**Kick-off: unmanned patrol helicopter with two coaxial rotors**

Our customers patrol coasts and pipelines from small ships and forest clearings. They have no runway and little parking room. They want an unmanned coaxial helicopter that carries a camera and a side-looking radar. We plan to build 24 a year.

**What it must do**
- Take off at 300 kg, with a payload of 70 kg and fuel for 2.5 hours.
- Hover at full mass on a 30 °C day, and patrol at 120 km/h.
- Stand a 2.5 g pull-up and a 3 g landing on its own undercarriage.
- Burn diesel or jet fuel. Ships won't store petrol.
- Stay controllable down to the ground if the engine stops. Ground crew must be able to stop the engine from outside.

**What it must fit**
- A parking bay 5.5 m long, 4.5 m wide and 2.5 m high, with the rotors in any position.
- The camera turret: 2 kg, a ball of 144 mm, four M4 threads on a 52 mm square. It hangs under the nose and needs a free view ahead and down.
- The radar: 14 kg, 600 x 190 x 240 mm, four M8 threads at 400 x 120 mm. It must see out to the side and stay dry. Its 8 kg processor may sit elsewhere.
- Camera, radar and processor run on 28 V DC.

**Where it works**
- Salt air and rain, from -20 to 30 °C.

**Cost**
- Parts, bought units and assembly should stay under 200,000 euros a machine, with tooling written off over five years. Engine and electronics will take most of that, so airframe and rotors must need little skilled handwork.

Processes and suppliers are open. If two targets can't be met together, tell me which one gives and by how much.

**Design reasoning**

**What 300 kg asks of the rotors**

The weight is 2.94 kN, so each rotor lifts about 1.5 kN. The bay allows a 4.5 m circle. At 4.4 m, only 50 mm would be left on each side, too little for parking on a moving deck. At 3.5 m the ideal hover power is 33 kW, and with 60% efficiency that takes all of a 55 kW engine. I choose 4.0 m: 29 kW ideal, about 48 kW real, and 250 mm free on each side.

At 814 rpm the tips run at 170 m/s. Six blades of 120 mm chord then work at a mean lift coefficient of 0.34, or 0.86 at 2.5 g. That is below stall in hover, but the retreating blades in a fast pull-up must be tested.

The rotors stand 400 mm apart. If one flaps up 4 degrees and the other down, the tips close by about 250 mm. That leaves 150 mm; the flapping in a pull-up still has to be worked out. The mast leans 3.5 degrees forward. That gives 2.94 kN x sin 3.5° = 180 N of forward pull with the body level, about the drag I expect at 120 km/h.

**Blades from one extrusion**

A twisted, tapered carbon blade would hover on less power, but each needs a mould and hours of handwork. The cost aim decides for a constant, untwisted section: a 6061 extruded spar with a solid nose, and two 0.3 mm skins bonded over foam behind it. The heavy nose brings the centre of mass close to the pitch axis. One die serves all six blades.

A blade weighs about 1.9 kg and pulls 1.9 x 1.2 m x 85² = 16 kN. At 20% overspeed that is 23 kN.

**Pitch without pitch bearings**

Spindles would need bearings that oscillate under that pull, six sets of them, in salt air. I use a flexbeam for each blade instead, which twists for pitch and bends for flap. It is 32 x 16 mm with three slits, so 344 mm² carries the pull. With the clamp and bolts included, that is 19 kN, or 55 MPa.

The material is unidirectional glass epoxy. Steel is about six times as stiff, and its stress for the same twist would rise with it. I estimate 207 ± 103 MPa in cruise for the glass beam. That is ten million cycles in 205 hours, so its fatigue life must be worked out and tested. Hubs, clamps and levers are milled from 7075.

**One pinion, two opposite shafts**

One bevel pinion of 14 teeth drives two facing wheels of 43, so the shafts turn opposite ways at equal speed. The engine gives 131 N m at 4,000 rpm, and the total ratio is 4.91. A single bevel stage would need wheels of 69 teeth, 345 mm across at module 5. A spur pair of 25 and 40 teeth ahead of the pinion keeps them at 215 mm.

Less 3% loss, the rotors share 625 N m. The clutch and the freewheel are each rated 200 N m against the engine's 131. The gears are case-hardened 16MnCr5. The housings are turned and milled from 6061, which needs no casting patterns.

The input shaft's bearings slide in their housings with 0.3 mm of end play, so the aluminium can shrink in the cold without loading them.

**Reaching the upper swashplate**

Control rods from below would have to pass the lower rotor through a second set of turning joints, each with play. Instead, a fixed 30 mm tube runs through the inner shaft's 36 mm bore. It carries the upper swashplate in the mouth of the top saucer and three servos inside the saucer, with their cables in its bore.

A servo gives 20 N m on a 25 mm horn: 800 N, and 1,360 N at peak. I estimate the beam's twist at 2.4 N m a degree, on a 45 mm lever. Six degrees takes 320 N. The full 18 degrees takes 960 N, so full pitch is for short pulls only. Air loads on the blade come on top and must be measured.

At the low end of its travel, the upper swashplate's ball would meet the turning screw heads below it after 12 mm. The servos could drive it 14 mm, but the pitch range needs only 9 mm, so the autopilot has to stop it at 10 mm. Neither that limit nor a hard stop behind it is in the model yet.

**Frame, skin and the price of aluminium**

Rotor, engine and landing loads go into a truss of 30 x 30 x 2 mm box tube, sawn and TIG-welded. The skin carries little but air, so it can be 0.8 mm sheet.

Carbon shells would be lighter, and I estimate that a laminate airframe would save some 30 kg. They need skilled lay-up for every machine. Under the cost aim I choose pressed 5052 shells, split on the centre plane. The dies are a heavy charge on 24 sets a year, and the mass has to be paid for below.

**Landing on the rear legs**

At 3 g each rear leg takes about 3.2 kN, half a metre outboard of its socket: 1.6 kN m. A 35 x 1.5 mm tube would see 1,260 MPa and yield. At 35 x 3 mm the stress is 720 MPa, against a guaranteed 900 MPa for tempered 42CrMo4. The lighter-loaded front legs keep the 1.5 mm wall.

Left and right legs share one socket tube across the frame, so in a level landing their bending balances inside it. Bolted clamps with rubber liners hold the sockets and let them flex without twisting the truss.

**Cooling and balance**

The V4 turbo-diesel sits behind the mast. The battery and radar processor go in the nose against it, and the tank lies low between the longerons. A hover puts 33 kW into the water. Fans moving 0.6 m³/s carry off 36 kW with a 52 K rise, so air at 35 °C leaves at 87 °C, below water at 105 °C. The hot air leaves through the front roof opening, away from the engine's air filter. In forward flight some of it may be drawn back in at the rear opening, which must be tested.

**Radar pod and tank**

Both are rotomoulded polyethylene: cheap moulds, no corrosion, and the radar sees through it. The radar hangs from an aluminium lid on four eye bolts, so the pod's plastic carries only itself. Its 18 mm plug comes up through a 22 mm hole, and the 2 mm left all round would let rain in, so a rubber grommet with a 2.5 mm wall is squeezed into it. The lid and its screws go on with elastic sealant, renewed each time the pod is opened.

**Power, cables and hoses**

The starter-generator gives 2 kW, and a 40 Ah battery buffers it. One board fuses each servo and fan separately. The stop button drops a relay that cuts fuel and injection but leaves servos and oil pump alive. The main looms run outside the upper longerons. Water, fuel, oil and exhaust lines stay aft of the avionics. Engine, clutch, servos, autopilot, radio, coolers and bearings are bought.

**Building and servicing it**

The frame is welded first, then the sockets and shells go on and the body is painted. Apart from the legs, the pod's hangers and the camera, everything fitted inside after that enters through the openings under two screwed cowls, and comes out the same way. The gearbox is built on the bench. Its freewheel and clutch must go on warm, because pressing them cold would load the input bearings. The mast is then stacked upward: lower controls, lower hub, upper hub, upper controls. The engine cowl goes on before the lower hub, because the lower saucer overhangs its front edge. In service the cowl has to slide out aft, which must be tried. Each rotor gets its blades once its head is complete. The stop button goes into the tail boom on the bench, with its cable already on, and its nut is turned with a long tube spanner through the boom's open front. To change it, the boom has to come off.

**Check against the brief**

- *300 kg with 70 kg payload and 2.5 hours of fuel:* missed. The empty machine is an estimated 222 kg. At 0.25 kg/kWh, 2.5 hours of hover burns 30 kg, which makes 322 kg. The payload gives, by 22 kg. With only the pod, radar, processor and camera (32 kg) it flies at 292 kg on a full tank of 38 kg, about 3 hours. A lighter airframe is the cure: where 22 kg can come off without skilled lay-up still has to be worked out, and the model doesn't have it. The pod's lid is worked for 23 kg at 3 g, so a heavier load in the pod must be tested.
- *Bay:* met. 4.86 m long with a blade forward, 4.0 m wide, 2.18 m high, against 5.5, 4.5 and 2.5 m.
- *Hover at 30 °C:* to be tested. In the thinner air it takes about 49 kW, plus 2 kW or more for the generator, out of 55 kW. The engine's maker must confirm that power at 30 °C. The water then takes about 35 kW. The estimated 36 kW of cooling is for air at 35 °C; at 30 °C it is about 38 kW, which is enough on paper.
- *120 km/h:* to be tested, once drag and power are worked out.
- *2.5 g:* to be tested. Blade stall and the flexbeam decide it. Each beam hangs on a single root bolt, whose bearing and tear-out in the laminate must be worked out first.
- *3 g landing:* not met yet. Level, the rear legs see 720 MPa against 900, and their socket tube about 700. With a quarter of the load sideways I estimate 930 in the legs, which is too much. A 4 mm wall would bring it to about 760; then a drop test must confirm it. The truss, about half as strong beside its welds, still needs its own sums.
- *Diesel or jet fuel:* met by the engine choice; jet fuel to be confirmed on test.
- *Control without engine, outside stop:* provided by freewheel, battery and relay; the descent is to be tested. Differential pitch can turn the body the wrong way there, so yaw control has to be worked out first. The stop button sits on the rear end of the tail boom, about 0.6 m behind the blade circle, and is pressed from behind. On the flank it would be under the rotors, where blades pass less than 1.5 m above the ground, and if the radio failed, someone would have to go in under them. The key and the breaker stay on the flank, for use with the rotors at rest only. There is no rotor brake, so the crew waits for the rotors to stop.
- *Camera, 28 V:* met. The 144 mm ball hangs by its 52 mm square of M4 threads, below the nose and ahead of the skids, on a 28 V bus.
- *Radar:* it fits, 600 x 190 mm through a 660 x 210 mm hatch. The grommet's 2.5 mm wall fills the 2 mm gap round its plug, and sealant closes the lid; that it stays dry is to be tested under a hose. The steel skid tubes cross its view about 25 degrees below level; to be tested.
- *Salt, rain, -20 °C:* to be tested. The legs are drawn in bare steel and the hubs in bare 7075; both need a coating, which the model lacks.
- *200,000 euros:* not costed. Extruded blades, sawn tube, pressed skins and rotomoulded plastic serve it; the press dies are the risk. Engine, electronics and dies must be priced before release.

design.py (build123d, millimetres) builds the pieces and their assembly, and ends with product, the parts list, where each made piece names the folder of its shop programs. Part 1 of 5:

FILE: design.py
"""Coaxial patrol helicopter drone of 300 kg take-off mass. x runs aft, y to starboard, z up."""
import functools
import math

from build123d import *


PITCH = {3: 0.5, 4: 0.7, 5: 0.8, 6: 1, 8: 1.25, 10: 1.5, 12: 1.75}
CLEAR = {3: 3.4, 4: 4.5, 5: 5.5, 6: 6.6, 8: 9, 10: 11}  # ISO 273, medium
CLOSE, COARSE = {6: 6.4, 8: 8.4, 10: 10.5}, {5: 5.8}  # ISO 273, fine and coarse
CLINCH = {3: (4.2, 6.3, 1.5), 5: (6.4, 8.7, 2)}  # self-clinching nuts: hole, body, height
THIRDS, SIXTHS = (0, 120, 240), (30, 90, 150, 210, 270, 330)

HEX = {4: (7, 2.8), 5: (8, 3.5), 6: (10, 4), 8: (13, 5.3), 10: (16, 6.4)}  # ISO 4017: across flats, head
NYLOC = {4: (3.2, 5), 5: (4.7, 6.2), 6: (5.2, 7), 8: (6.8, 9.2), 10: (8.4, 11.4)}  # ISO 10511: hexagon, all
CAP = {3: (5.5, 2.5), 4: (7, 3), 5: (8.5, 4), 6: (10, 5), 8: (13, 6), 10: (16, 8)}  # ISO 4762: head, key
BUTTON = {3: (5.7, 1.65, 2), 4: (7.6, 2.2, 2.5), 5: (9.5, 2.75, 3), 6: (10.5, 3.3, 4)}  # ISO 7380: head, height, key
THIN_NUT = {5: (8, 2.5), 12: (18, 6)}  # ISO 4035: across flats, height
RIVET_NUT = (7, 11)  # blind rivet nut M5: diameter, length; without its small head and its bulge
SHOULDER_SCREW = (9, 4, 4, 8, 0.02)  # after ISO 7379, shoulder 5 f9: head, its height, thread, its length, and what the shoulder is under size
FITTED, FITTED_PLAY = {8: (9, 30.5), 10: (11, 32.5)}, 0.02  # fitted bolts after DIN 609, in reamed holes: shank, its length
GROMMET = (16, 9, 6)  # hole, bore, height; without its lips

# ---- Skin
SKIN, TAIL_SKIN = 0.8, 1
LAP_GAP, SEAM, BUTT = 0.15, 0.1, 0.08  # sealant under the cowls; room at a fillet weld; half the joint between two shells
# Control rows: x, crown z, roof z, shoulder y z, waist y z, flank y z, bilge y z, keel z
BODY = (
    (-1750, 936, 935, 7, 934, 9, 924, 8, 921, 5, 917, 916),
    (-1750, 978, 975, 44, 968, 51, 910, 44, 896, 25, 884, 880),
    (-1650, 1038, 1032, 161, 1018, 176, 888, 152, 844, 94, 774, 766),
    (-1400, 1126, 1116, 268, 1096, 292, 925, 250, 830, 180, 644, 634),
    (-1100, 1186, 1176, 352, 1154, 370, 975, 306, 868, 222, 592, 580),
    (-800, 1228, 1217, 414, 1196, 428, 1018, 345, 897, 235, 561, 544),
    (-520, 1290, 1273, 453, 1243, 466, 1049, 393, 911, 238, 551, 524),
    (-250, 1418, 1348, 471, 1280, 487, 1071, 426, 922, 242, 554, 521),
    (0, 1452, 1391, 472, 1304, 487, 1086, 430, 933, 246, 564, 531),
    (280, 1432, 1395, 455, 1328, 476, 1096, 405, 945, 238, 587, 551),
    (560, 1400, 1382, 414, 1344, 440, 1106, 362, 963, 213, 630, 579),
    (840, 1384, 1372, 360, 1346, 384, 1116, 311, 979, 175, 692, 631),
    (1080, 1377, 1367, 303, 1346, 316, 1124, 246, 996, 130, 764, 714),
    (1340, 1370, 1362, 240, 1345, 246, 1136, 188, 1012, 86, 850, 820),
)
BOOM = (
    (1000, 1379, 1368, 320, 1345, 340, 1137, 265, 1064, 173, 970, 953),
    (1250, 1375, 1367, 259, 1349, 267, 1166, 207, 1080, 121, 993, 981),
    (1550, 1361, 1354, 199, 1339, 197, 1190, 152, 1100, 85, 1026, 1016),
    (1850, 1335, 1329, 155, 1318, 150, 1199, 116, 1114, 62, 1057, 1050),
    (2150, 1303, 1297, 122, 1288, 116, 1200, 90, 1129, 48, 1085, 1080),
    (2400, 1272, 1267, 95, 1260, 90, 1199, 69, 1139, 40, 1108, 1104),
    (2560, 1243, 1240, 75, 1235, 73, 1192, 58, 1145, 37, 1123, 1119),
    (2592, 1220, 1218, 56, 1214, 55, 1185, 44, 1152, 30, 1135, 1132),
    (2592, 1190, 1189, 20, 1187, 20, 1176, 16, 1166, 11, 1161, 1160),
)
TRANSOM_FOOT, TRANSOM_LEAN, TRANSOM_T = (1060, 0, 757), 20, 3
# Cowls from the side: x, z, corner radius
NOSE_COWL = ((-1850, 940, 0), (-1690, 922, 300), (-950, 1062, 200), (-765, 1225, 40), (-765, 1500, 0), (-1850, 1500, 0))
ENGINE_COWL = ((55, 1600, 0), (55, 1280, 120), (195, 1155, 140), (990, 1200, 150), (1120, 1310, 100), (1120, 1600, 0))
COWL_LAP = 36
NOSE_SCREWS = ((-1712, 942), (-1422, 989), (-986, 1076))  # x, z on each flank
ENGINE_SCREWS = ((112, 1254), (254, 1177), (578, 1195), (926, 1215))
NOSE_TOP_SCREWS = ((-783, 93), (-783, 283))  # x, y on the roof
ENGINE_TOP_SCREWS = ((73, 320), (73, 405), (1102, 235))
# The fans draw the air in at the rear opening, the scoops and the mast, and blow it out through the radiator at the front opening, so that no hot air reaches tank, avionics or air filter
FRONT_OPENING = ((-690, 245), (-520, 340))  # front and rear corner: x, half width
REAR_OPENING = ((360, 62), (800, 180), (1040, 110))
DECK_X, DECK_HOLE = 10, 330
SCOOP = ((-760, 1120, 0), (-335, 1146, 30), (-120, 992, 12), (-760, 905, 0))
SCOOP_START, SCOOP_RAMP, SCOOP_LEAN, SCOOP_DRAFT, SCOOP_INSET = (-600, -432, 1040), 5, 11, 12, 12
SCOOP_MOUTH, SCOOP_MOUTH_Z = ((-84, 12), (84, 12), (84, 42), (-84, 60)), (1012, 1135)  # on the rear wall: up its foot, outward
FILLER_AT, FILLER_D, FILLER_HOSE, FILLER_SCREWS = (350, 1060), 76, 32, (32, 5.5)  # its screw heads: radius, diameter

DUCT_T, FRONT_DUCT_Z, REAR_DUCT_Z, GRILLE_SLOT, GRILLE_PITCH = 1, 1221, 1352, 11, 13
BEACON_X, BEACON_STEM = {"spine": 1177, "belly": -900}, 12
AERIAL_X, AERIAL_STEM = {"belly": -660, "boom": 1540}, 10
AERIAL = ((-140, -8, 0), (150, -8, 0), (146, 92, 22), (-120, 62, 50))  # along the keel, away from it
SWITCH_X, SWITCH_Z, SWITCH_STEM = {"Key switch": -880, "Master breaker": -800}, 930, 22  # on the starboard flank
STOP_Z = 1175  # the stop button, on the flat rear end of the boom, clear of the blades
ALTIMETER_AT, VENT_AT, WEEP_AT, WEEP_D, FILLER_STEM = (700, 70), (-470, 100), (-340, 20), 6, 50
EXHAUST_V, EXHAUST_OPENING = 152, (200, 90)
BOOM_BOLTS = ((55, 248), (176, 305), (222, 366), (254, 450), (250, 545), (226, 612), (140, 625), (48, 632))  # across and up the transom, close to the skin
BOOM_RIB_T, BOOM_RIB_WINDOW, TRANSOM_WINDOW, TAIL_CABLE_V = 3, ((272, 100), (400, 215), (598, 212)), (220, 300), 440  # the rib's window: up, across

# ---- Tail
TAILPLANE_AT, TAILPLANE_CHORD, TAILPLANE_NOSE, TAILPLANE_CREST = (2150, 0, 1085), 300, (15, 6), (120, 780)  # nose: radius, angle; crest: x, radius
FIN_Y, FIN_SKIN, END_RIB_T = 598, 0.6, 8
FIN_TUBE, FIN_SPAR_FOOT = {"type": "box", "w": 35, "h": 20, "wall": 1.5, "r": 0.3}, 40
FIN_SPARS = {"upper fin spar": (700, 56), "lower fin spar": (350, -68)}  # length, rise; each passes through one of the fin's screws
FIN_T = FIN_TUBE["w"] + 2 * FIN_SKIN
FIN = ((2843, 1747, 5), (2577, 1715, 130), (2033, 1034, 90), (2388, 661, 110), (2660, 794, 5), (2490, 1084, 12))
FIN_ROUNDING = (22, 45, 45, 22, 80, 80)  # how far each edge's rounding reaches into the fin
LAMP_AT, LAMP_SIZE, LAMP_BASE_T, FIN_SCREW_Z, FIN_SCREW_PITCH = (2299, 1070), (130, 50), 4, 1080, 84

# ---- Mast and rotor heads. A head's z runs from its hub toward its swashplate; the lower head is the upper one turned over.
LOWER_HUB_AT, MAST_LEAN, ROTOR_GAP = (5, 0, 1515), 3.5, 400
ROTOR_R, BLADE_ROOT, CHORD, NOSE_Y = 2000, 393, 120, 30
BLADE_THICKNESS, INCIDENCE = 0.13, 4  # NACA 0013, built in at 4 degrees
CREST_Y, SPAR_BACK, SPAR_CELL, CORE_END = -7, -17, ((-15, 8), 11, 1.5), -85  # the cell: from and to, height, corner
BLADE_SKIN, BLADE_SKIN_R = 0.3, 470
BLADE_CAP_T, BOND = 2, 0.1
PITCH_RANGE = (-8 - INCIDENCE, 22 - INCIDENCE)
BLADE_BOLTS, BEAM_BOLTS, LEVER_BOLTS, ROOT_BOLT = (410, 452), (307, 343), (306, 340), 66  # radii
CUFF_L, CUFF_H, CUFF_Y = 76, 22, (-22, 32.5)
# The flexbeam's stock is press-cured from aircraft prepreg, its plies lying flat and laid up symmetrically
BEAM_GRADE, BEAM_LAYUP = "unidirectional E-glass epoxy laminate", "80 percent of the plies along the beam, 20 percent at +-45 degrees"
BEAM_W, BEAM_T, BEAM_END, BEAM_EAR = 32, 16, 375, (292, 355)
PADDLE_W, PADDLE_T, PADDLE_X, BEAM_TAPER = 36, 20, (37, 86, 110), (100, 200)  # the beam's root: where it starts, and from where to where it narrows and thins
BEAM_SLITS, SLIT_W, SLIT_Y = (96, 280), 3.5, (-9, 0, 9)
CLAMP_X, CLAMP_WEB, CLAMP_W, CLAMP_H, CLAMP_R = (290, 473), (377, 390), 40, 34, 17
LINK_AT = (108, 45)  # pitch link: along the blade, ahead of it
LEVER_W, LEVER_FORK = 20, 289
LEVER_SIDE = ((114, 6), (165, 8), (245, 8), (280, 13), (356, 13))  # radius, half height
HUB_Z, HUB_ARM_R, HUB_ARM_W, HUB_CAP_T = (-18, PADDLE_T / 2), 82, 46, 6
HUB_R = {"upper": 43, "lower": 56}
SEAT_D = {"upper": 45, "lower": 65}
NECK_D = {"upper": 60, "lower": 76}
FIT, PRESS = 0.04, 0.015  # a bore over its keyed or piloted seat; a ball bearing's grip on its shaft (k5) and in its housing (N7)
CUP_PRESS, COVER_FIT, SWASH_PLAY = 0.04, 0.16, 0.15  # a taper bearing's cup in aluminium (P7); the covers' spigots; the ball on its guide and in its seat, before they are coated
# Parallel keys, DIN 6885: width, height, depth of the seat, and their angles round the shaft
KEYS = {"mast": (10, 6, 2.5, (60, 180, 300)), "pinion": (10, 8, 5, THIRDS), "drive": (8, 7, 4, (0,)), "tube": (5, 3, 1.5, (0,))}
HUB_KEY, KEY_PLAY = (-16, 44), 0.2
CUP_D, CUP_Z, CUP_FLOOR, CUP_FLAT, CUP_STEP = 100, (51, 90), 62, 48, (74, 34, 39)  # the step under the upper cup: diameter, from, to
CUP_BORE = {"upper": 76, "lower": 74}  # the upper one takes the socket for its nut
LID_T, LID_SCREW_R, BOWL_SCREW_R = 3, 43, 44
SWASH_Z, SWASH_TRAVEL, BALL_D, BALL_W = 125, 17, 100, 36  # all of the swashplate
GUIDE_D, GUIDE_SHOULDER_D, GUIDE_FLANGE_D, GUIDE_Z, GUIDE_SCREW_R = 80, 88, 130, 96, 56
SEAT_W, RING_LIP, RING_OD, RING_SCREW_R, RETAINER_SCREW_R, RETAINER_T = 18, 3, 170, 55, 80, 2
LUG_W, FIXED_LUG_Z, FIXED_HUB_D, FIXED_BORE = 16, (13, 27), 132, 102
ROD_END_W, ROD_END_D, ROD_END_BALL, ROD_END_L, ROD_END_NECK = 8 + 2 * 2, 18, 11.1, 33, 13  # ISO 12240-4, M5: the ball is 8 wide, with a spacer of 2 on each side
PITCH_ROD_D, PITCH_ROD_GAP, SHORT_LINK, COUPLER_L = 8, 20, 68, 34
SCISSOR_ANGLE, SCISSOR_PIVOT, SCISSOR_BALL_R = 280, (62, 74), 98
SCISSOR_ARM, SCISSOR_LINK, SCISSOR_W, SCISSOR_H, SCISSOR_TONGUE, SCISSOR_PIN = 100, 62, 20, 12, 10, 5
SCISSOR_SCREWS, SCISSOR_FOOT = 23, (6, 32)
SERVO_ANGLES, SERVO_R, SERVO_L, SERVO_H = (60, 180, 300), (46, 101), 90, 30
SERVO_SCREWS = tuple((x, y) for x in (66, 90) for y in (-34, 34))
HORN_L, HORN_T, HORN_SQUARE, SERVO_RANGE = 25, 8, 8, 35
HORN_W, HORN_TAIL, HORN_SLIT, PINCH_X = 18, 16, 2.5, -10.5
SERVO_PLATE_T, SERVO_PLATE_R, SPIDER_SCREW_R = 6, 110, 101
DRAG_X, DRAG_Y, DRAG_POST_Z, DRAG_POST = 90, 19, 160, (12, 22)
SAUCER_R, SAUCER_T, SAUCER_RIM = 220, 1, {"upper": 617, "lower": 32}
DOME = ((0, 44), (92, 44, 620), (SAUCER_R, 15, 14), (SAUCER_R, -6))
BOWL = ((0, -83), (168, -83, 10), (SAUCER_R - SAUCER_T - BOND, -16, 34), (SAUCER_R - SAUCER_T - BOND, 3.5))
UPPER_BOWL_HOLE, WINDOW_Y, WINDOW_SILL, LINK_HOLE, SAUCER_SCREW_Z = 316, (-66, 24), -58, 28, -1.5
SPIDER_T, SPIDER_RING, SPIDER_ARM_W = 2, (133, 214), 40

# ---- Gearbox, along the mast from the lower hub (h) and aft from the mast (u)
APEX = -410
BEVEL_MODULE, BEVEL_TEETH, BEVEL_FACE, BEVEL_SHIFT = 5, {"pinion": 14, "wheel": 43}, 30, 0.35
SPUR_MODULE, SPUR_TEETH, PRESSURE_ANGLE, BACKLASH = 3, {"pinion": 25, "wheel": 40}, 20, 0.12
ROOT_ROUNDING = {"spur": 0.5, "pinion": 0.5, "wheel": 0.35}  # in modules
WHEEL_HUB, WHEEL_FLOOR, WHEEL_BACK, WHEEL_HUB_WALL = (18, 66), 40, 48, 11  # from the apex
WHEEL_HOLES, NECK_RING_SIZE, CONE_SPACER_D, FOOT_WASHER = (61, 22), (78, 5), 42, (45, 55, 3)  # holes: radius, diameter; the washer is DIN 988
# Bore, outside, width, grams
BEARINGS = {"61824": (120, 150, 16, 650), "61914": (70, 100, 16, 340), "6013": (65, 100, 18, 440), "61910": (50, 72, 12, 140), "6009": (45, 75, 16, 250),
            "61806": (30, 42, 7, 26), "32007": (35, 62, 18, 220), "6206": (30, 62, 16, 200), "6205": (25, 52, 15, 130)}
SEALED_BEARINGS = ("61824", "61914", "6013", "61910", "61806")  # greased for life; the others run in the oil
HOUSING_GRIP = {"32007": CUP_PRESS, "6205": 0, "6206": 0}  # where it isn't PRESS; the input shaft's outer rings slide into H7 seats
INPUT_END_PLAY = 0.3  # between the rear input bearing and its shoulder in the spur cover
LOCK_NUTS = {65: (2, 85, 12), 45: (1.5, 65, 10), 35: (1.5, 52, 8), 26: (1.5, 45, 10)}  # DIN 981 and 1804: pitch, outside, width
SEALS = {"Mast seal": (72, 90, 8), "Collar seal": (50, 72, 8), "Input seal": (30, 47, 7)}  # DIN 3760
OUTER_D, OUTER_BORE, OUTER_TOP_D, OUTER_TOP = 72, 55, 62, 128
INNER_D, INNER_BORE, INNER_RELIEF, INNER_WAIST = 50, 36, 0.1, (45, -350, 70)  # the waist: diameter, from, to
TUBE_D, TUBE_WALL, TUBE_BORE, TUBE_SEAT, TUBE_GRIP, TUBE_JOINT, TUBE_SPIGOT, TUBE_FLANGE = 30, 2, 21, 26, 24, 420, 18, (34, 12)
COLLAR_D, COLLAR_H, COLLAR_BAND = 92, (114, 152), (95, 124, 130)
NECK_TOP, NECK_OD, NECK_BORE = -246, 128, 92
CASE_H, CASE_BORE, CASE_AF, CASE_SCREW_R = 112, 228, 240, 122
CASE_PAD_U, CASE_PAD_W, CASE_PORT = 132, 116, 90
COVER_D, COVER_T, SPIGOT, SPIGOT_BORE = 260, 8, 3, 216
SUMP_D, SUMP_BORE, SUMP_FLANGE_D, SUMP_FLANGE_T, SUMP_PILOT, SUMP_SCREW_R, SUMP_GALLERY = 82, 70, 140, 22, 112, 63, (104, 15)
JET_REACH, JET_BORE = {"spur": 18, "bevel": 32}, {"spur": 2.2, "bevel": 3}
PINION_BACK, PINION_BEARINGS, PINION_SEAT, SPUR_U = 110, (114, 160), 35, (183, 208)
INPUT_U = (155, 168, 176, 222)  # boss, back, floor and rim of the spur housing
CHAMBER_R, CHAMBER_WALL, INPUT_SCREW, INPUT_COVER_T, INPUT_BOSS = (67, 45), 12, 36, 8, (76, 248)
SPUR_HOLES, DOWEL_D, DOWEL_FIT = (39, 22), 6, 5.05  # lightening holes: radius, diameter; a hole that turns on a shoulder screw of 5
DRIVE_D, DRIVE_U, DRIVE_KEY = 28, (250, 295), (252, 292)
MOUNT_T, MOUNT_U, MOUNT_FEET = 8, (-135, 128), (-112, 105)

# ---- Frame, welded from tube
BOX, BOX_WALL, TRUSS_Y, LOWER_Z, UPPER_Z = 30, 2, 150, 705, 985
LOWER_X, UPPER_FRONT = (-1230, 630), -1560
FIRST_POST, BAY, BRACE_RISES = -1140, 340, (1, -1, 1, -1, 1, 1)
BRACE_D, BRACE_WALL, BRACE_ANGLE = 25, 1.5, 47
BOOM_STRUT_X, BOOM_STRUT_ANGLE = 920, 35
LOWER_CROSS_X, UPPER_CROSS_X = (-1215, -800, -460, 615), (-1545, -800)
FOOT_L, FOOT_THREAD, ENGINE_FEET_X = 40, 16, (450, 835)
FORMER_X, FORMER_T, FORMER_AIM_Z, TAB = (-1060, -60, 610), 1.5, 900, (30, 18)
FORMER_TABS, FORMER_BILGE = (-76, -30, -8, 12), (-62, -52, -42)  # directions from the middle of the section
TRAY_T, AVIONICS_X, CAMERA_PLATE_T = 2, (-1120, -815), 3

# ---- Skids
SKID_D, SKID_BEND, SKID_Y, SKID_CAP_T = 35, 70, 700, 2
FRONT_SOCKET, REAR_SOCKET = (-1155, 669), (540, 652)  # x, z
FRONT_LEG = ((FRONT_SOCKET[0], 338, FRONT_SOCKET[1]), (-985, 563, 257), (-666, SKID_Y, SKID_D / 2), (742, SKID_Y, SKID_D / 2), (898, SKID_Y, 54))
REAR_LEG = ((REAR_SOCKET[0], 408, REAR_SOCKET[1]), (591, SKID_Y, 82), (599, SKID_Y, SKID_D / 2))
LEG_WALL = {FRONT_LEG: 1.5, REAR_LEG: 3}  # tempered steel, which springs back from 3 g; the rear legs carry most of the weight
SOCKET_D, SOCKET_WALL, SOCKET_L, LEG_END_Y = 40, 2.3, {FRONT_SOCKET: 272, REAR_SOCKET: 360}, 3
# Each socket lies in two clamps: a saddle welded to the longeron, and a cap bolted tight to it. A rubber liner between them grips the socket, and lets it bend without twisting the frame
SADDLE_W, SADDLE_BORE, SADDLE_NECK, SADDLE_EARS, SADDLE_EAR_T, SADDLE_BOLT_PITCH = 24, 45, 46, 90, 14, 72
FRONT_SADDLE_H, SADDLE_CAP_H, LINER_T = 50, 30, 3
CAP_DOWEL, CAP_DOWEL_PITCH, CAP_DOWEL_DEPTH, CAP_DOWEL_HOLE = (4, 10), 56, 6, 4.2  # tight in the cap, with play in the saddle
LEG_BOLT_GAP = 14  # inboard of the saddles, where the leg bolts also stop a socket from sliding out

# ---- Pod and camera
POD_AT, POD_SIZE, POD_R, POD_WALL = (60, 0, 320), (900, 430, 320), 70, 3
POD_HATCH, POD_LID, POD_LID_T, POD_SCREW_X, POD_SCREW_Y = (660, 210), (740, 290), 3, (-330, -110, 110, 330), 127
HANGER_X, HANGER_Y, HANGER_D, HANGER_END, EYE_BOLT = (-205, 255), 130, 25, 590, (20, 12, 130, 100)  # eye bolts DIN 444 M10: eye, width, length in front and behind
CLEVIS, CLEVIS_EYE, CLEVIS_SCREW_X = (56, 26, 9), 19, 20
JAM_NUT_Z, JAM_NUT_H, HANGER_BORE = 14, 8.4, 11  # above the eye; the nut draws a sleeve tight against the post
RADAR, RADAR_GAP, RADAR_SCREWS, RADAR_PLUG_Y = (600, 190, 240), 10, (200, 60), 40
CAMERA_AT, CAMERA_D, CAMERA_NECK, CAMERA_BARREL, CAMERA_TOP, CAMERA_SCREWS, CAMERA_TILT = (-1321, 0, 564), 144, 98, 76, 141, 26, (-110, 20)
CAMERA_WINDOWS = ((40, 26, 6), (36, 10, -24))  # width, height, above the middle
CHEEK_SCREW, CHEEK_SCREW_D = (-38, 57, 22), 6  # two sunk heads in each cheek

# ---- Power plant and electrics
TANK_X, TANK_H, TANK_R, TANK_WALL, TANK_FLOOR_T, STRAP_POSTS, STRAP_BOLT_Z = (-780, 190), 193, 25, 3, 1.5, (2, 3), 940
TANK_GAP, TANK_PAD = 2, (30, 100, 3)  # foam pads, squeezed by a third, take up the moulding's shrinkage and the frame's welding
SLEEVE_D = 10  # welded through a box tube wherever a bolt crosses it, and dressed flush
PUMP_X, PUMP_D, PUMP_HOLE, TANK_NECK = -290, 48, 54, (0, 860, 40)  # neck: y, z, diameter
# A hover takes 48 kW and puts 33 kW into the water. 0.6 m3/s through a core of 170 x 500 x 100 takes 36 kW from water at 105 C on a day of 35 C
COOLER_X, STAND_L, RADIATOR, RADIATOR_TANK, FAN, FAN_SCREWS = -602, 284, (196, 588, 100), 44, (196, 60, 170, 6), ((91, 98), (91, 280))  # each of three fans: side, height, wheel, flange
OIL_COOLER, OIL_COOLER_Z, OIL_PUMP_Z, OIL_PUMP_FOOT, OIL_PUMP_SCREWS, OIL_PUMP_H = (250, 32), 1036, 1082, (170, 60, 4), (76, 20), 56
STAND_SCREW_X, STAND_LEG_X, DUCT_SCREWS, GNSS_X, GNSS_D = 130, 114, (30, 262), (406, 991), 44
FREEWHEEL_D, CLUTCH_D, CLUTCH_END, COUPLING_D, COUPLING_T, DRIVE_PINS = 70, 180, 322, 150, 24, (55, 16, 20)  # pins: radius, diameter, length
CRANK_D, FLYWHEEL, CRANKCASE_U, BANK_U, TURBO_AT, FILTER = 35, (200, 20), (372, 815), (445, 770), (868, 0, 175), (100, 130)
BOBBINS = {"engine": (40, 30, 10, 14), "camera": (15, 15, 4, 6)}  # diameter, height, thread, its length
SILENCER, SILENCER_SCREWS = (230, 110, 170), (112, 50)
NOSE_UNIT_X, NOSE_UNIT_Z, NOSE_UNIT, NOSE_UNIT_SCREWS = (-1448, -1203), 787, (155, 250, 190), (55, 100)  # the battery and the radar's processor, which balance the engine
NOSE_TRAY_SCREW_X, AVIONICS_SCREW_X = 45, (-1090, -845)
AUTOPILOT_AT, AUTOPILOT, RADIO_AT, RADIO, UNIT_SCREWS = (-1055, -76), (106, 130, 56), (-1055, 76), (90, 130, 32), (35, 52)
BOARD_X, BOARD, BOARD_T, BOARD_R, BOARD_SCREWS, STANDOFF = -895, (130, 270), 2.4, 3, ((-59, 59), (-129, 0, 129)), 10
PLUG_X, PLUG_PITCH, PLUG_H, TERMINALS = 37, 20, 10, {"plus": (0, -50), "minus": (-40, -50)}  # PLUG_X: the first pin of each row
PLUG_ROWS = {1: ("lower servo 1", "lower servo 2", "lower servo 3", "lower bus", "upper bus", "upper servo 1", "upper servo 2", "upper servo 3", "altimeter", "radio", "autopilot", "engine", "fuel pump"),
             -1: ("fan 1", "fan 2", "fan 3", None, None, "oil pump", None, "payload", "belly beacon", "tail lights", "key", "stop", None)}

UP, DOWN = (Align.CENTER, Align.CENTER, Align.MIN), (Align.CENTER, Align.CENTER, Align.MAX)


def outline(points, plane=Plane.XY):
    """A face through (u, v) or (u, v, corner radius)."""
    corners, edges = [], []
    for before, point, after in zip([points[-1], *points], points, [*points[1:], points[0]]):
        here, radius = Vector(*point[:2]), point[2] if len(point) > 2 else 0
        a, b = (Vector(*before[:2]) - here).normalized(), (Vector(*after[:2]) - here).normalized()
        back = radius / math.tan(math.radians(a.get_angle(b)) / 2) if radius else 0
        corners.append((here + a * back, here + b * back, -a))
    for (start, end, way), following in zip(corners, [*corners[1:], corners[0]]):
        if (end - start).length > 1e-6:
            edges.append(Edge.make_tangent_arc(start, way, end))
        if (following[0] - end).length > 1e-6:
            edges.append(Edge.make_line(end, following[0]))
    face = Face(Wire(edges))
    return plane * (face if face.normal_at().Z > 0 else -face)


def inset(points, by):
    """The corners of a polygon whose sides are moved inward, all alike or each by its own distance."""
    turn = math.copysign(1, sum(a[0] * b[1] - a[1] * b[0] for a, b in zip(points, [*points[1:], points[0]])))
    by = by if isinstance(by, list) else [by] * len(points)
    moved = []
    for k, point in enumerate(points):
        here = Vector(*point[:2])
        a, b = (here - Vector(*points[k - 1][:2])).normalized(), (Vector(*points[(k + 1) % len(points)][:2]) - here).normalized()
        here += (b * by[k - 1] - a * by[k]) * (turn / a.cross(b).Z)
        moved.append((here.X, here.Y, *(r and max(r - min(by[k - 1], by[k]), min(r, 4)) for r in point[2:])))
    return moved


def both_sides(half):
    """The corners of a polygon that is symmetric about its first axis."""
    return [*half, *((p[0], -p[1], *p[2:]) for p in half[::-1])]


def blend(values, steps, slope=False):
    """Points, or slopes, at even steps along the uniform cubic B-spline over these control points."""
    points = []
    for i in range((len(values) - 3) * steps + 1):
        k = min(i // steps, len(values) - 4)
        f = i / steps - k
        weights = (-3 * (1 - f) ** 2, 9 * f * f - 12 * f, 3 + 6 * f - 9 * f * f, 3 * f * f) if slope else ((1 - f) ** 3, 3 * f**3 - 6 * f * f + 4, 1 + 3 * (f + f * f - f**3), f**3)
        points.append([sum(c * w for c, w in zip(column, weights)) / 6 for column in zip(*values[k : k + 4])])
    return points


def rib(row):
    """Control points of a row's starboard half, from the crown to the keel."""
    x, crown, roof_z, *corners, keel_z = row
    shoulder, waist, flank, bilge = (Vector(x, *corners[k : k + 2]) for k in (0, 2, 4, 6))
    ridge, roof = Vector(x, 0.3 * shoulder.Y, crown - 0.12 * (crown - roof_z)), Vector(x, 0.62 * shoulder.Y, roof_z)
    belly = Vector(x, 0.6 * bilge.Y, keel_z + 0.4 * (bilge.Z - keel_z))
    return [tuple(p) for p in ((x, -ridge.Y, ridge.Z), (x, 0, crown), ridge, roof, shoulder + (roof - shoulder) * 0.4, shoulder, shoulder + (waist - shoulder) * 0.35,
                               waist, flank, bilge + (flank - bilge) * 0.35, bilge, belly, (x, 0, keel_z), (x, -belly.Y, belly.Z))]


@functools.cache
def hull(rows, depth=0):
    """The faired solid over these rows, with its surface moved inward by depth."""
    beyond = lambda a, b: [2 * p - q for p, q in zip(a, b)]
    lines = [[beyond(c[0], c[1]), *c, beyond(c[-1], c[-2])] for c in zip(*map(rib, rows))]
    grid = []
    for section, rate in zip(zip(*(blend(line, 5) for line in lines)), zip(*(blend(line, 5, True) for line in lines))):
        grid.append([Vector(p) + Vector(around).cross(Vector(along)).normalized() * depth for p, around, along in zip(blend(section, 5), blend(section, 5, True), blend(rate, 5))])
    for end, way in ((0, 1), (-1, -1)):
        grid[end] = [Vector(rows[end][0] + way * depth, p.Y, p.Z) for p in grid[end]]
    starboard = Face.make_surface_from_array_of_points(grid, tol=0.015, min_deg=3, max_deg=3)
    sides = [starboard, starboard.mirror(Plane.XZ)]
    ends = [Face(Wire([side.edges().sort_by(lambda e: e.center().X)[end] for side in sides])) for end in (0, -1)]
    return Solid(Shell(sides + ends))


def spot(rows, start, way, depth=0):
    """The plane, looking outward, that touches the skin where a line from outside first meets it."""
    point, normal = min(hull(rows, depth).find_intersection_points(Axis(start, way)), key=lambda hit: hit[0].dot(Vector(way)))
    return Plane(point, z_dir=normal if normal.dot(Vector(way)) < 0 else -normal)


def strip(points, t, plane=Plane.XY):
    """The section of a sheet: one face runs through the points, the other lies t to the left of it."""
    ways = [(Vector(*b[:2]) - Vector(*a[:2])).normalized() for a, b in zip(points, points[1:])]
    other = []
    for point, a, b in zip(points, [ways[0], *ways], [*ways, ways[-1]]):
        here = Vector(*point[:2]) + Vector(-a.Y - b.Y, a.X + b.X) * (t / (1 + a.dot(b)))
        other.append((here.X, here.Y, *(r - math.copysign(t, a.cross(b).Z) for r in point[2:])))
    return outline([*points, *other[::-1]], plane)


def flange(a, b, angle, top, t, plane=Plane.XY):
    """Bend and leg on the edge a-b of a sheet that lies on the plane, left of that edge. top: the leg's far edge, as (along, up)."""
    a, b = Vector(*a), Vector(*b)
    way, up = (b - a).normalized(), Vector(0, 0, t)
    axis = Axis(a + up * 2, way)
    bend = Solid.revolve(Face(Wire.make_polygon([a, a + up, b + up, b])), angle, axis.reverse())
    leg = Solid.extrude(outline([(0, 0), *((s, -h) for s, h in top), ((b - a).length, 0)], Plane(a, x_dir=way, z_dir=(0, 0, 1))), up)
    return [plane * bend, plane * leg.rotate(axis, -angle)]


def steps(start, *lands):
    """A turned contour, as (diameter, z), from lands given as (diameter, end)."""
    return [point for (d, end), begin in zip(lands, [start, *(land[1] for land in lands)]) for point in ((d, begin), (d, end))]


def contour(outside, inside=None, edge=0.5, sharp=None):
    """All round a turned piece as (radius, z, arc radius up to there), its square outer corners chamfered, but at the level sharp."""
    inside = inside or [(0, outside[0][1]), (0, outside[-1][1])]
    back = [(*p[:2], *(-r for r in q[2:])) for p, q in zip(inside[::-1], [(), *inside[:0:-1]])]
    corners = [(p[0] / 2, p[1], p[2] if len(p) > 2 else 0) for p in (*outside, *back)]
    points = []
    for before, here, after in zip([corners[-1], *corners], corners, [*corners[1:], corners[0]]):
        a, b = Vector(*here[:2]) - Vector(*before[:2]), Vector(*after[:2]) - Vector(*here[:2])
        if here[0] and here[1] != sharp and not here[2] and not after[2] and min(a.length, b.length) > 1.9 * edge > 0 and a.normalized().cross(b.normalized()).Z > 0.999:
            points += [(here[0] + way.X * edge, here[1] + way.Y * edge, 0) for way in (-a.normalized(), b.normalized())]
        else:
            points.append(here)
    return points


def turned(points):
    """The half section that a contour encloses. An arc of positive radius turns left."""
    edges = []
    for a, b in zip([points[-1], *points], points):
        p, q = Vector(a[0], 0, a[1]), Vector(b[0], 0, b[1])
        if b[2]:
            rise = math.copysign(abs(b[2]) - math.sqrt(b[2] ** 2 - (q - p).length ** 2 / 4), b[2])
            edges.append(Edge.make_three_point_arc(p, (p + q) / 2 + Vector(0, 1, 0).cross(q - p).normalized() * rise, q))
        else:
            edges.append(Edge.make_line(p, q))
    return Face(Wire(edges))


def polar(r, angle, z=0):
    return Vector(r * math.cos(math.radians(angle)), r * math.sin(math.radians(angle)), z)


def circle_of(r, z, angles, down=False):
    """Places on a bolt circle, looking up or down."""
    return [Pos(polar(r, a, z)) * Rot(180 * down, 0, 0) for a in angles]


def radial(r, angle, z=0, aside=0):
    """A place that looks away from the z axis; its own x points up."""
    return Rot(0, 0, angle) * Plane((r, aside, z), x_dir=(0, 0, 1), z_dir=(1, 0, 0)).location


def drilled(places, d, depth):
    with Locations(*places):
        Cylinder(d / 2, depth, align=DOWN, mode=Mode.SUBTRACT)


def tapped(places, d, depth):
    """Blind threads, each with the end of its core hole."""
    drilled(places, d, depth)
    drilled(places, d - PITCH[d], depth + 2 * PITCH[d])


def housing_bore(bearing):
    return BEARINGS[bearing][1] - HOUSING_GRIP.get(bearing, PRESS)


def key_top(kind, d):
    _, high, depth, _ = KEYS[kind]
    return d / 2 - depth + high


def keyways(kind, bore, z0, z1):
    width, _, _, angles = KEYS[kind]
    for angle in angles:
        extrude(outline(both_sides([(0, width / 2), (key_top(kind, bore) + KEY_PLAY, width / 2)]), Plane.XY.offset(z0).rotated((0, 0, angle))), z1 - z0, mode=Mode.SUBTRACT)


def key_places(kind, d, z0, z1):
    _, _, depth, angles = KEYS[kind]
    return [radial(d / 2 - depth, angle, (z0 + z1) / 2) for angle in angles]


def key_seats(kind, d, z0, z1):
    width, high, _, _ = KEYS[kind]
    for at in key_places(kind, d, z0, z1):
        extrude(slot(z1 - z0, width, Plane(at)), high, mode=Mode.SUBTRACT)


def slot(length, width, plane=Plane.XY):
    return outline(both_sides([(-length / 2, width / 2, width / 2), (length / 2, width / 2, width / 2)]), plane)


def box(x, y, z, radius=0):
    """A block between these limits, with its upright edges rounded."""
    return Solid.extrude(outline([(x[i], y[j], radius) for i, j in ((0, 0), (1, 0), (1, 1), (0, 1))], Plane.XY.offset(z[0])), (0, 0, z[1] - z[0]))


def rod(d, start, end):
    start, end = Vector(start), Vector(end)
    return Solid.make_cylinder(d / 2, (end - start).length, Plane(start, z_dir=end - start))


def span(size, middle=0):
    return (middle - size / 2, middle + size / 2)


def corners(x, y, z=0, down=False):
    """Four places about the z axis, looking up or down."""
    return [Pos(i * x, j * y, z) * Rot(180 * down, 0, 0) for i in (-1, 1) for j in (-1, 1)]


def facing(point, way, x_dir=None):
    return Plane(origin=point, x_dir=x_dir, z_dir=way).location


def behind(places, grip):
    """The far side of the work, where the nuts of these bolts sit."""
    return [at * Pos(0, 0, -grip) * Rot(180, 0, 0) for at in places]


def hexagon(across_flats, z0, z1):
    return Solid.extrude(outline([tuple(polar(across_flats / math.sqrt(3), a))[:2] for a in range(0, 360, 60)], Plane.XY.offset(z0)), (0, 0, z1 - z0))


# ---- Blades and hubs
MAST = Location(LOWER_HUB_AT, (0, -MAST_LEAN, 0))
HEADS = {"upper": MAST * Pos(0, 0, ROTOR_GAP), "lower": MAST * Rot(180, 0, 0)}
HAND = {"upper": 1, "lower": -1}
CUFF_X = sum(BLADE_BOLTS) / 2
BLADE_L = ROTOR_R - BLADE_CAP_T - BLADE_ROOT
SKIN_ANGLE = math.degrees(math.asin((CREST_Y - NOSE_Y + CHORD) / (BLADE_SKIN_R + BLADE_SKIN)))


def foil(y):
    """Half the blade's thickness at y ahead of the pitch axis, from its nose to its crest."""
    c = max(NOSE_Y - y, 0) / CHORD
    return 5 * BLADE_THICKNESS * CHORD * (0.2969 * math.sqrt(c) - 0.126 * c - 0.3516 * c**2 + 0.2843 * c**3 - 0.1015 * c**4)


def nose(grow=0):
    upper = [(y + grow * (1 - k / 8) ** 3, foil(y) + grow * min(k / 2, 1)) for k in range(9) for y in [NOSE_Y - (NOSE_Y - CREST_Y) * (k / 8) ** 2]]
    return Edge.make_spline([*upper[:0:-1], *((y, -z) for y, z in upper)])


def flanks(depth, front, back):
    """The two arcs behind the crest, at this depth under the surface."""
    r = BLADE_SKIN_R + BLADE_SKIN - depth
    upper = [(y, foil(CREST_Y) - depth - r + math.sqrt(r**2 - (y - CREST_Y) ** 2)) for y in (front, (front + back) / 2, back)]
    return [Edge.make_three_point_arc(*((y, side * z) for y, z in upper)) for side in (1, -1)]


def across(arcs, end):
    return Edge.make_line(*(arc.position_at(end) for arc in arcs))


def pitched(face, x, hand):
    return Plane.YZ.offset(x) * (face if face.normal_at().Z > 0 else -face).rotate(Axis.Z, hand * INCIDENCE)


def blade_face(x, hand, grow=0):
    """The blade's outline at x, pitched for this hand."""
    arcs = flanks(-grow, CREST_Y, NOSE_Y - CHORD)
    return pitched(Face(Wire([nose(grow), *arcs, across(arcs, 1)])), x, hand)


def spar_cell(x, hand, less=0):
    limits, high, corner = SPAR_CELL
    return pitched(outline(inset(both_sides([(y, high / 2, corner) for y in limits]), less)), x, hand)


def blade_bolt_holes(middle=0):
    drilled([Pos(x - middle, 0, CUFF_H) for x in BLADE_BOLTS], FITTED[10][0], 2 * CUFF_H)


def make_blade(hand):
    """The spar, with a rebate on each side for a skin."""
    arcs = flanks(BLADE_SKIN + BOND, CREST_Y, SPAR_BACK)
    risers = [Edge.make_line(arc.position_at(0), (CREST_Y, side * foil(CREST_Y))) for arc, side in zip(arcs, (1, -1))]
    with BuildPart() as blade:
        extrude(pitched(Face(Wire([nose(), *risers, *arcs, across(arcs, 1)])), BLADE_ROOT, hand), BLADE_L, dir=(1, 0, 0))
        extrude(spar_cell(BLADE_ROOT, hand), BLADE_L, dir=(1, 0, 0), mode=Mode.SUBTRACT)
        blade_bolt_holes()
    return blade.part


def make_upper_blade():
    return make_blade(HAND["upper"])


def make_lower_blade():
    return make_blade(HAND["lower"])


def make_blade_skin():
    crest = Vector(0, CREST_Y, foil(CREST_Y))
    with BuildPart() as skin:
        revolve(outline(both_sides([(-BLADE_SKIN, BLADE_L / 2), (0, BLADE_L / 2)]), Plane(crest, x_dir=(0, 0, 1), z_dir=(0, 1, 0))), Axis(crest - Vector(0, 0, BLADE_SKIN_R + BLADE_SKIN), (1, 0, 0)), SKIN_ANGLE)
    return skin.part


def make_blade_core():
    arcs = flanks(BLADE_SKIN + BOND / 2, SPAR_BACK - BOND, CORE_END)
    with BuildPart() as core:
        extrude(pitched(Face(Wire([*arcs, across(arcs, 0), across(arcs, 1)])), 0, 0), BLADE_L / 2, both=True)
    return core.part


def make_blade_cap():
    with BuildPart() as cap:
        extrude(blade_face(0, 0), BLADE_CAP_T, dir=(1, 0, 0))
    return cap.part


def make_root_plug():
    with BuildPart() as plug:
        extrude(spar_cell(0, 1, BOND), CUFF_L / 2, both=True)
        blade_bolt_holes(CUFF_X)
    return plug.part


def make_root_cuff():
    with BuildPart() as cuff:
        extrude(outline(both_sides([(CUFF_Y[0], CUFF_H / 2, 1), (CUFF_Y[1] + 1, CUFF_H / 2, 9)]), Plane.YZ), CUFF_L / 2, both=True)
        extrude(blade_face(0, 1, BOND), CUFF_L, both=True, mode=Mode.SUBTRACT)
        blade_bolt_holes(CUFF_X)
    return cuff.part


def make_flexbeam():
    """Twists for pitch along its slits, and bends for flap and lag; it thickens toward the hub, as the bending grows."""
    half, paddle, wide, ear, (root, first, last) = BEAM_W / 2, PADDLE_W / 2, CLAMP_W / 2, LINK_AT[1] + LEVER_W / 2, PADDLE_X
    inboard = [(last, half, 60), (first, paddle, 60), (root, paddle, paddle)]
    with BuildPart() as beam:
        extrude(outline([*both_sides(inboard), (BEAM_EAR[0] - 20, -half, 30), (BEAM_EAR[0], -wide, 30), (BEAM_END, -wide, 3), (BEAM_END, wide, 3),
                         (BEAM_EAR[1], wide, 7), (BEAM_EAR[1], ear, 8), (BEAM_EAR[0], ear, 3), (BEAM_EAR[0], half, 16)]), PADDLE_T / 2, both=True)
        extrude(outline(both_sides([(0, PADDLE_T / 2), (BEAM_TAPER[0], PADDLE_T / 2), (BEAM_TAPER[1], BEAM_T / 2), (2 * BEAM_END, BEAM_T / 2)]), Plane.XZ), 2 * ear, both=True, mode=Mode.INTERSECT)
        for y in SLIT_Y:
            extrude(slot(BEAM_SLITS[1] - BEAM_SLITS[0], SLIT_W, Plane((sum(BEAM_SLITS) / 2, y, 0))), PADDLE_T, both=True, mode=Mode.SUBTRACT)
        drilled([Pos(ROOT_BOLT, 0, PADDLE_T)], FITTED[10][0], 2 * PADDLE_T)
        drilled([Pos(x, 0, BEAM_T) for x in BEAM_BOLTS], FITTED[8][0], 2 * BEAM_T)
        drilled([Pos(x, LINK_AT[1], BEAM_T) for x in LEVER_BOLTS], CLOSE[6], 2 * BEAM_T)
    return beam.part


def make_blade_clamp():
    with BuildPart() as clamp:
        add(box(CLAMP_X, (-CLAMP_W / 2, CLAMP_W / 2), (-CLAMP_H / 2, CLAMP_H / 2), CLAMP_R))
        for root, mouth, gap in ((CLAMP_WEB[0], CLAMP_X[0] - 1, BEAM_T), (CLAMP_WEB[1], CLAMP_X[1] + 1, CUFF_H)):
            back = math.copysign(3.5, root - mouth)
            extrude(outline(both_sides([(mouth, gap / 2), (root + back, gap / 2, 6.5)]), Plane.XZ), CLAMP_W, both=True, mode=Mode.SUBTRACT)
        drilled([Pos(x, 0, CLAMP_H / 2) for x in BEAM_BOLTS], FITTED[8][0], CLAMP_H)
        drilled([Pos(x, 0, CLAMP_H / 2) for x in BLADE_BOLTS], FITTED[10][0], CLAMP_H)
    return clamp.part

def make_pitch_lever():
    (tip, _), (end, high) = LEVER_SIDE[0], LEVER_SIDE[-1]
    with BuildPart() as lever:
        extrude(outline(both_sides([LEVER_SIDE[0], *((*p, 40) for p in LEVER_SIDE[1:-1]), (end, high, 2), (end, BEAM_T / 2), (LEVER_FORK - 4, BEAM_T / 2, 6.5)]), Plane.XZ), LEVER_W / 2, both=True)
        drilled([Pos(x, 0, high) for x in LEVER_BOLTS], CLOSE[6], 2 * high)
        tapped([radial(-tip, 180)], 5, 15)
    return lever.part


def lug(y0, y1, reach, corner):
    return outline([(0, y0), (reach, y0, corner), (reach, y1, corner), (0, y1)])


def star(r, arms, width, length, corner, root=8, extra=()):
    """A disc with arms at these angles; extra: more arms, as faces."""
    with BuildSketch(mode=Mode.PRIVATE) as shape:
        Circle(r)
        for face in (*(lug(*span(width), length, corner).rotate(Axis.Z, angle) for angle in arms), *extra):
            add(face)
        fillet(shape.vertices().filter_by(lambda v: math.hypot(v.X, v.Y) < r + 3 and sum(e.distance_to(v) < 0.01 for e in shape.edges().filter_by(GeomType.LINE))), root)
    return shape.face()


def make_hub(rotor):
    half = (PADDLE_W + BOND) / 2
    with BuildPart() as hub:
        extrude(Pos(0, 0, HUB_Z[0]) * star(HUB_R[rotor], THIRDS, HUB_ARM_W, HUB_ARM_R, 4, 12), HUB_Z[1] - HUB_Z[0])
        for angle in THIRDS:
            extrude(outline(both_sides([(PADDLE_X[0] - BOND, half, half), (HUB_ARM_R + 1, half)]), Plane.XY.offset(-PADDLE_T / 2)).rotate(Axis.Z, angle), PADDLE_T, mode=Mode.SUBTRACT)
        Hole((SEAT_D[rotor] + FIT) / 2)
        chamfer(hub.edges().filter_by(GeomType.CIRCLE).filter_by(lambda e: abs(2 * e.radius - SEAT_D[rotor] - FIT) < 0.001), 0.5)
        keyways("mast", SEAT_D[rotor], *HUB_Z)
        with PolarLocations(ROOT_BOLT, 3):
            Hole(FITTED[10][0] / 2)
    return hub.part


def make_upper_hub():
    return make_hub("upper")


def make_lower_hub():
    return make_hub("lower")


def make_hub_cap(rotor):
    with BuildPart() as cap:
        extrude(star(HUB_R[rotor], THIRDS, HUB_ARM_W, HUB_ARM_R, 4, 12), HUB_CAP_T)
        Hole(NECK_D[rotor] / 2 + 0.3)
        with PolarLocations(ROOT_BOLT, 3):
            Hole(FITTED[10][0] / 2)
    return cap.part


def make_upper_hub_cap():
    return make_hub_cap("upper")


def make_lower_hub_cap():
    return make_hub_cap("lower")


CUP_NECKS = {"upper": [*steps(HUB_Z[1], (NECK_D["upper"], CUP_STEP[1])), *steps(CUP_STEP[2], (CUP_STEP[0], CUP_Z[0]))], "lower": steps(HUB_Z[1], (NECK_D["lower"], CUP_Z[0]))}
CUPS = {rotor: contour([*neck, *steps(CUP_Z[0], (CUP_D, CUP_Z[1]))], steps(HUB_Z[1], (SEAT_D[rotor] + FIT, CUP_FLOOR), (CUP_BORE[rotor], CUP_Z[1]))) for rotor, neck in CUP_NECKS.items()}
SCISSOR_PLANE = Rot(0, 0, SCISSOR_ANGLE) * Plane.XZ.location
SCISSOR_SCREW_Z = (SCISSOR_PIVOT[1] - SCISSOR_SCREWS / 2, SCISSOR_PIVOT[1] + SCISSOR_SCREWS / 2)


def make_drive_cup(rotor):
    with BuildPart() as cup:
        revolve(turned(CUPS[rotor]), Axis.Z)
        keyways("mast", SEAT_D[rotor], HUB_Z[1], CUP_FLOOR)
        add(box((CUP_FLAT, CUP_D), (-CUP_D, CUP_D), (0, CUP_Z[1])).rotate(Axis.Z, SCISSOR_ANGLE), mode=Mode.SUBTRACT)
        tapped([radial(CUP_FLAT, SCISSOR_ANGLE, z) for z in SCISSOR_SCREW_Z], 4, 7.5)
        tapped(circle_of(LID_SCREW_R, CUP_Z[1], THIRDS) if rotor == "upper" else circle_of(BOWL_SCREW_R, CUP_Z[0], THIRDS, True), 4, 9)
    return cup.part


def make_upper_drive_cup():
    return make_drive_cup("upper")


def make_lower_drive_cup():
    return make_drive_cup("lower")


TUBE_BEARING_Z = CUP_Z[1] + LID_T - BEARINGS["61806"][2]
CUP_LID = contour(steps(CUP_Z[1] - 8, (CUP_BORE["upper"] - FIT, CUP_Z[1]), (2 * CUP_FLAT - 1, CUP_Z[1] + LID_T)), steps(CUP_Z[1] - 8, (38, TUBE_BEARING_Z), (housing_bore("61806"), CUP_Z[1] + LID_T)))


def make_cup_lid():
    with BuildPart() as lid:
        revolve(turned(CUP_LID), Axis.Z)
        with PolarLocations(LID_SCREW_R, 3):
            Hole(CLEAR[4] / 2)
    return lid.part


# ---- Swashplates
LINK_R, LINK_ANGLE = math.hypot(*LINK_AT), math.degrees(math.atan2(LINK_AT[1], LINK_AT[0]))
LUG_R, FIXED_BALL_Z = LINK_R - ROD_END_W / 2, sum(FIXED_LUG_Z) / 2
SERVO_Z = SWASH_Z + FIXED_BALL_Z + SHORT_LINK
PLATE_Z = (SERVO_Z + SERVO_H / 2, SERVO_Z + SERVO_H / 2 + SERVO_PLATE_T)
DRAG_LUG_Y = DRAG_Y - math.sqrt(SHORT_LINK**2 - (DRAG_POST_Z - SWASH_Z - FIXED_BALL_Z) ** 2)
DRAG_FACE = DRAG_X - ROD_END_W / 2
GUIDE_SCREWS = [a + side for a in THIRDS for side in (-14, 14)]
SWASH_BORE, SWASH_OD, SWASH_W, _ = BEARINGS["61824"]
BALL_END_D, SEAT_END_D, SEAT_D_BALL = math.sqrt(BALL_D**2 - BALL_W**2), math.sqrt((BALL_D + SWASH_PLAY) ** 2 - SEAT_W**2), BALL_D + SWASH_PLAY
SWASH_BALL = contour([(BALL_END_D, -BALL_W / 2), (BALL_D, 0, BALL_D / 2), (BALL_END_D, BALL_W / 2, BALL_D / 2)], steps(-BALL_W / 2, (GUIDE_D, BALL_W / 2)))
SEAT_CAP = contour(steps(-SWASH_W / 2 - RING_LIP, (SWASH_BORE + 8, -SWASH_W / 2), (SWASH_BORE, 0)), [(SEAT_END_D, -SWASH_W / 2 - RING_LIP), (SEAT_END_D, -SEAT_W / 2), (SEAT_D_BALL, 0, SEAT_D_BALL / 2)])
FIXED_RING = contour(steps(0, (SWASH_BORE + PRESS, SWASH_W / 2), (SWASH_BORE + 8, FIXED_LUG_Z[0]), (2 * LUG_R + 4, FIXED_LUG_Z[1])),
                     [(SEAT_D_BALL, 0), (SEAT_END_D, SEAT_W / 2, SEAT_D_BALL / 2), *steps(FIXED_LUG_Z[0], (SEAT_END_D, FIXED_LUG_Z[0] + 1), (FIXED_BORE, FIXED_LUG_Z[1]))[1:]])
TURNING_RING = contour(steps(-SWASH_W / 2 - RING_LIP, (2 * LUG_R + 4, SWASH_W / 2)), steps(-SWASH_W / 2 - RING_LIP, (SWASH_OD - 8, -SWASH_W / 2), (SWASH_OD, SWASH_W / 2)))
GUIDE_STOP = SWASH_Z + BALL_W / 2 + SWASH_TRAVEL
GUIDES = {"upper": contour(steps(GUIDE_Z, (GUIDE_D - SWASH_PLAY, GUIDE_STOP), (GUIDE_SHOULDER_D, PLATE_Z[1]), (GUIDE_FLANGE_D, PLATE_Z[1] + 8)), steps(GUIDE_Z, (TUBE_SEAT + FIT, GUIDE_Z + TUBE_GRIP), (72, PLATE_Z[1] + 8)), sharp=GUIDE_Z + TUBE_GRIP),
          "lower": contour(steps(GUIDE_Z, (GUIDE_D - SWASH_PLAY, GUIDE_STOP), (GUIDE_SHOULDER_D, PLATE_Z[1]), (GUIDE_FLANGE_D, -NECK_TOP)), steps(GUIDE_Z, (OUTER_D + 2, -NECK_TOP - SEALS["Mast seal"][2] - 1), (SEALS["Mast seal"][1], -NECK_TOP)))}
GUIDE_CABLE_Z = SERVO_Z - 8


def make_swash_ball():
    with BuildPart() as ball:
        revolve(turned(SWASH_BALL), Axis.Z)
    return ball.part


def make_seat_cap():
    with BuildPart() as cap:
        revolve(turned(SEAT_CAP), Axis.Z)
        with PolarLocations(RING_SCREW_R, 6, 30):
            Hole(CLEAR[4] / 2)
    return cap.part


def make_fixed_ring():
    with BuildPart() as ring:
        revolve(turned(FIXED_RING), Axis.Z)
        extrude(star(FIXED_HUB_D / 2, SERVO_ANGLES, LUG_W, LUG_R, 1, 5.5, [lug(DRAG_LUG_Y - 6, DRAG_LUG_Y + 7, DRAG_FACE, 1)]), FIXED_LUG_Z[1], mode=Mode.INTERSECT)
        tapped([*(radial(LUG_R, a, FIXED_BALL_Z) for a in SERVO_ANGLES), radial(DRAG_FACE, 0, FIXED_BALL_Z, DRAG_LUG_Y)], 5, 15)
        tapped(circle_of(RING_SCREW_R, 0, SIXTHS, True), 4, 11)
    return ring.part


SCISSOR_BALL = SCISSOR_PLANE * Pos(SCISSOR_BALL_R, 0, 0) * Rot(180, 0, 0)


def make_turning_ring():
    with BuildPart() as ring:
        revolve(turned(TURNING_RING), Axis.Z)
        at = lambda angle, x, y, *corner: (*tuple(Vector(x, y).rotate(Axis.Z, angle))[:2], *corner)
        third = THIRDS[2] + LINK_ANGLE
        double = [at(third, 60, -LUG_W / 2), *(at(third, LUG_R, y, 1) for y in span(LUG_W)), at(SCISSOR_ANGLE, SCISSOR_BALL_R + 7, -ROD_END_W / 2, 1), at(SCISSOR_ANGLE, 60, -ROD_END_W / 2)]
        lugs = star(RING_OD / 2, [a + LINK_ANGLE for a in THIRDS[:2]], LUG_W, LUG_R, 1, 5.5, [outline(double)])
        extrude(lugs, SWASH_W, both=True, mode=Mode.INTERSECT)
        tapped([radial(LUG_R, a + LINK_ANGLE) for a in THIRDS], 5, 15)
        tapped([SCISSOR_BALL * Pos(0, 0, -ROD_END_W / 2)], 5, 10)
        tapped(circle_of(RETAINER_SCREW_R, SWASH_W / 2, [a + 30 for a in SIXTHS]), 4, 10)
    return ring.part


def make_bearing_retainer():
    with BuildPart() as retainer:
        Cylinder(RING_OD / 2, RETAINER_T, align=UP)
        Hole(SWASH_OD / 2 - 4)
        with PolarLocations(RETAINER_SCREW_R, 6):
            Hole(CLEAR[4] / 2)
    return retainer.part


def make_upper_guide():
    with BuildPart() as guide:
        revolve(turned(GUIDES["upper"]), Axis.Z)
        keyways("tube", TUBE_SEAT, GUIDE_Z, GUIDE_Z + TUBE_GRIP)
        drilled(circle_of(GUIDE_SCREW_R, PLATE_Z[1] + 8, GUIDE_SCREWS), 6, 8)
        drilled([radial(GUIDE_SHOULDER_D / 2, a, GUIDE_CABLE_Z) for a in THIRDS], 12, 10)
    return guide.part


def make_lower_guide():
    with BuildPart() as guide:
        revolve(turned(GUIDES["lower"]), Axis.Z)
        drilled(circle_of(GUIDE_SCREW_R, -NECK_TOP, GUIDE_SCREWS), CLEAR[6], -NECK_TOP - PLATE_Z[1])
    return guide.part


SERVO_SCREW_AT = [Rot(0, 0, a) * Pos(x, y, 0) for a in SERVO_ANGLES for x, y in SERVO_SCREWS]
POST_SCREW_AT = [Pos(DRAG_FACE - DRAG_POST[0] / 2, DRAG_Y + y, 0) for y in (-5.5, 5.5)]
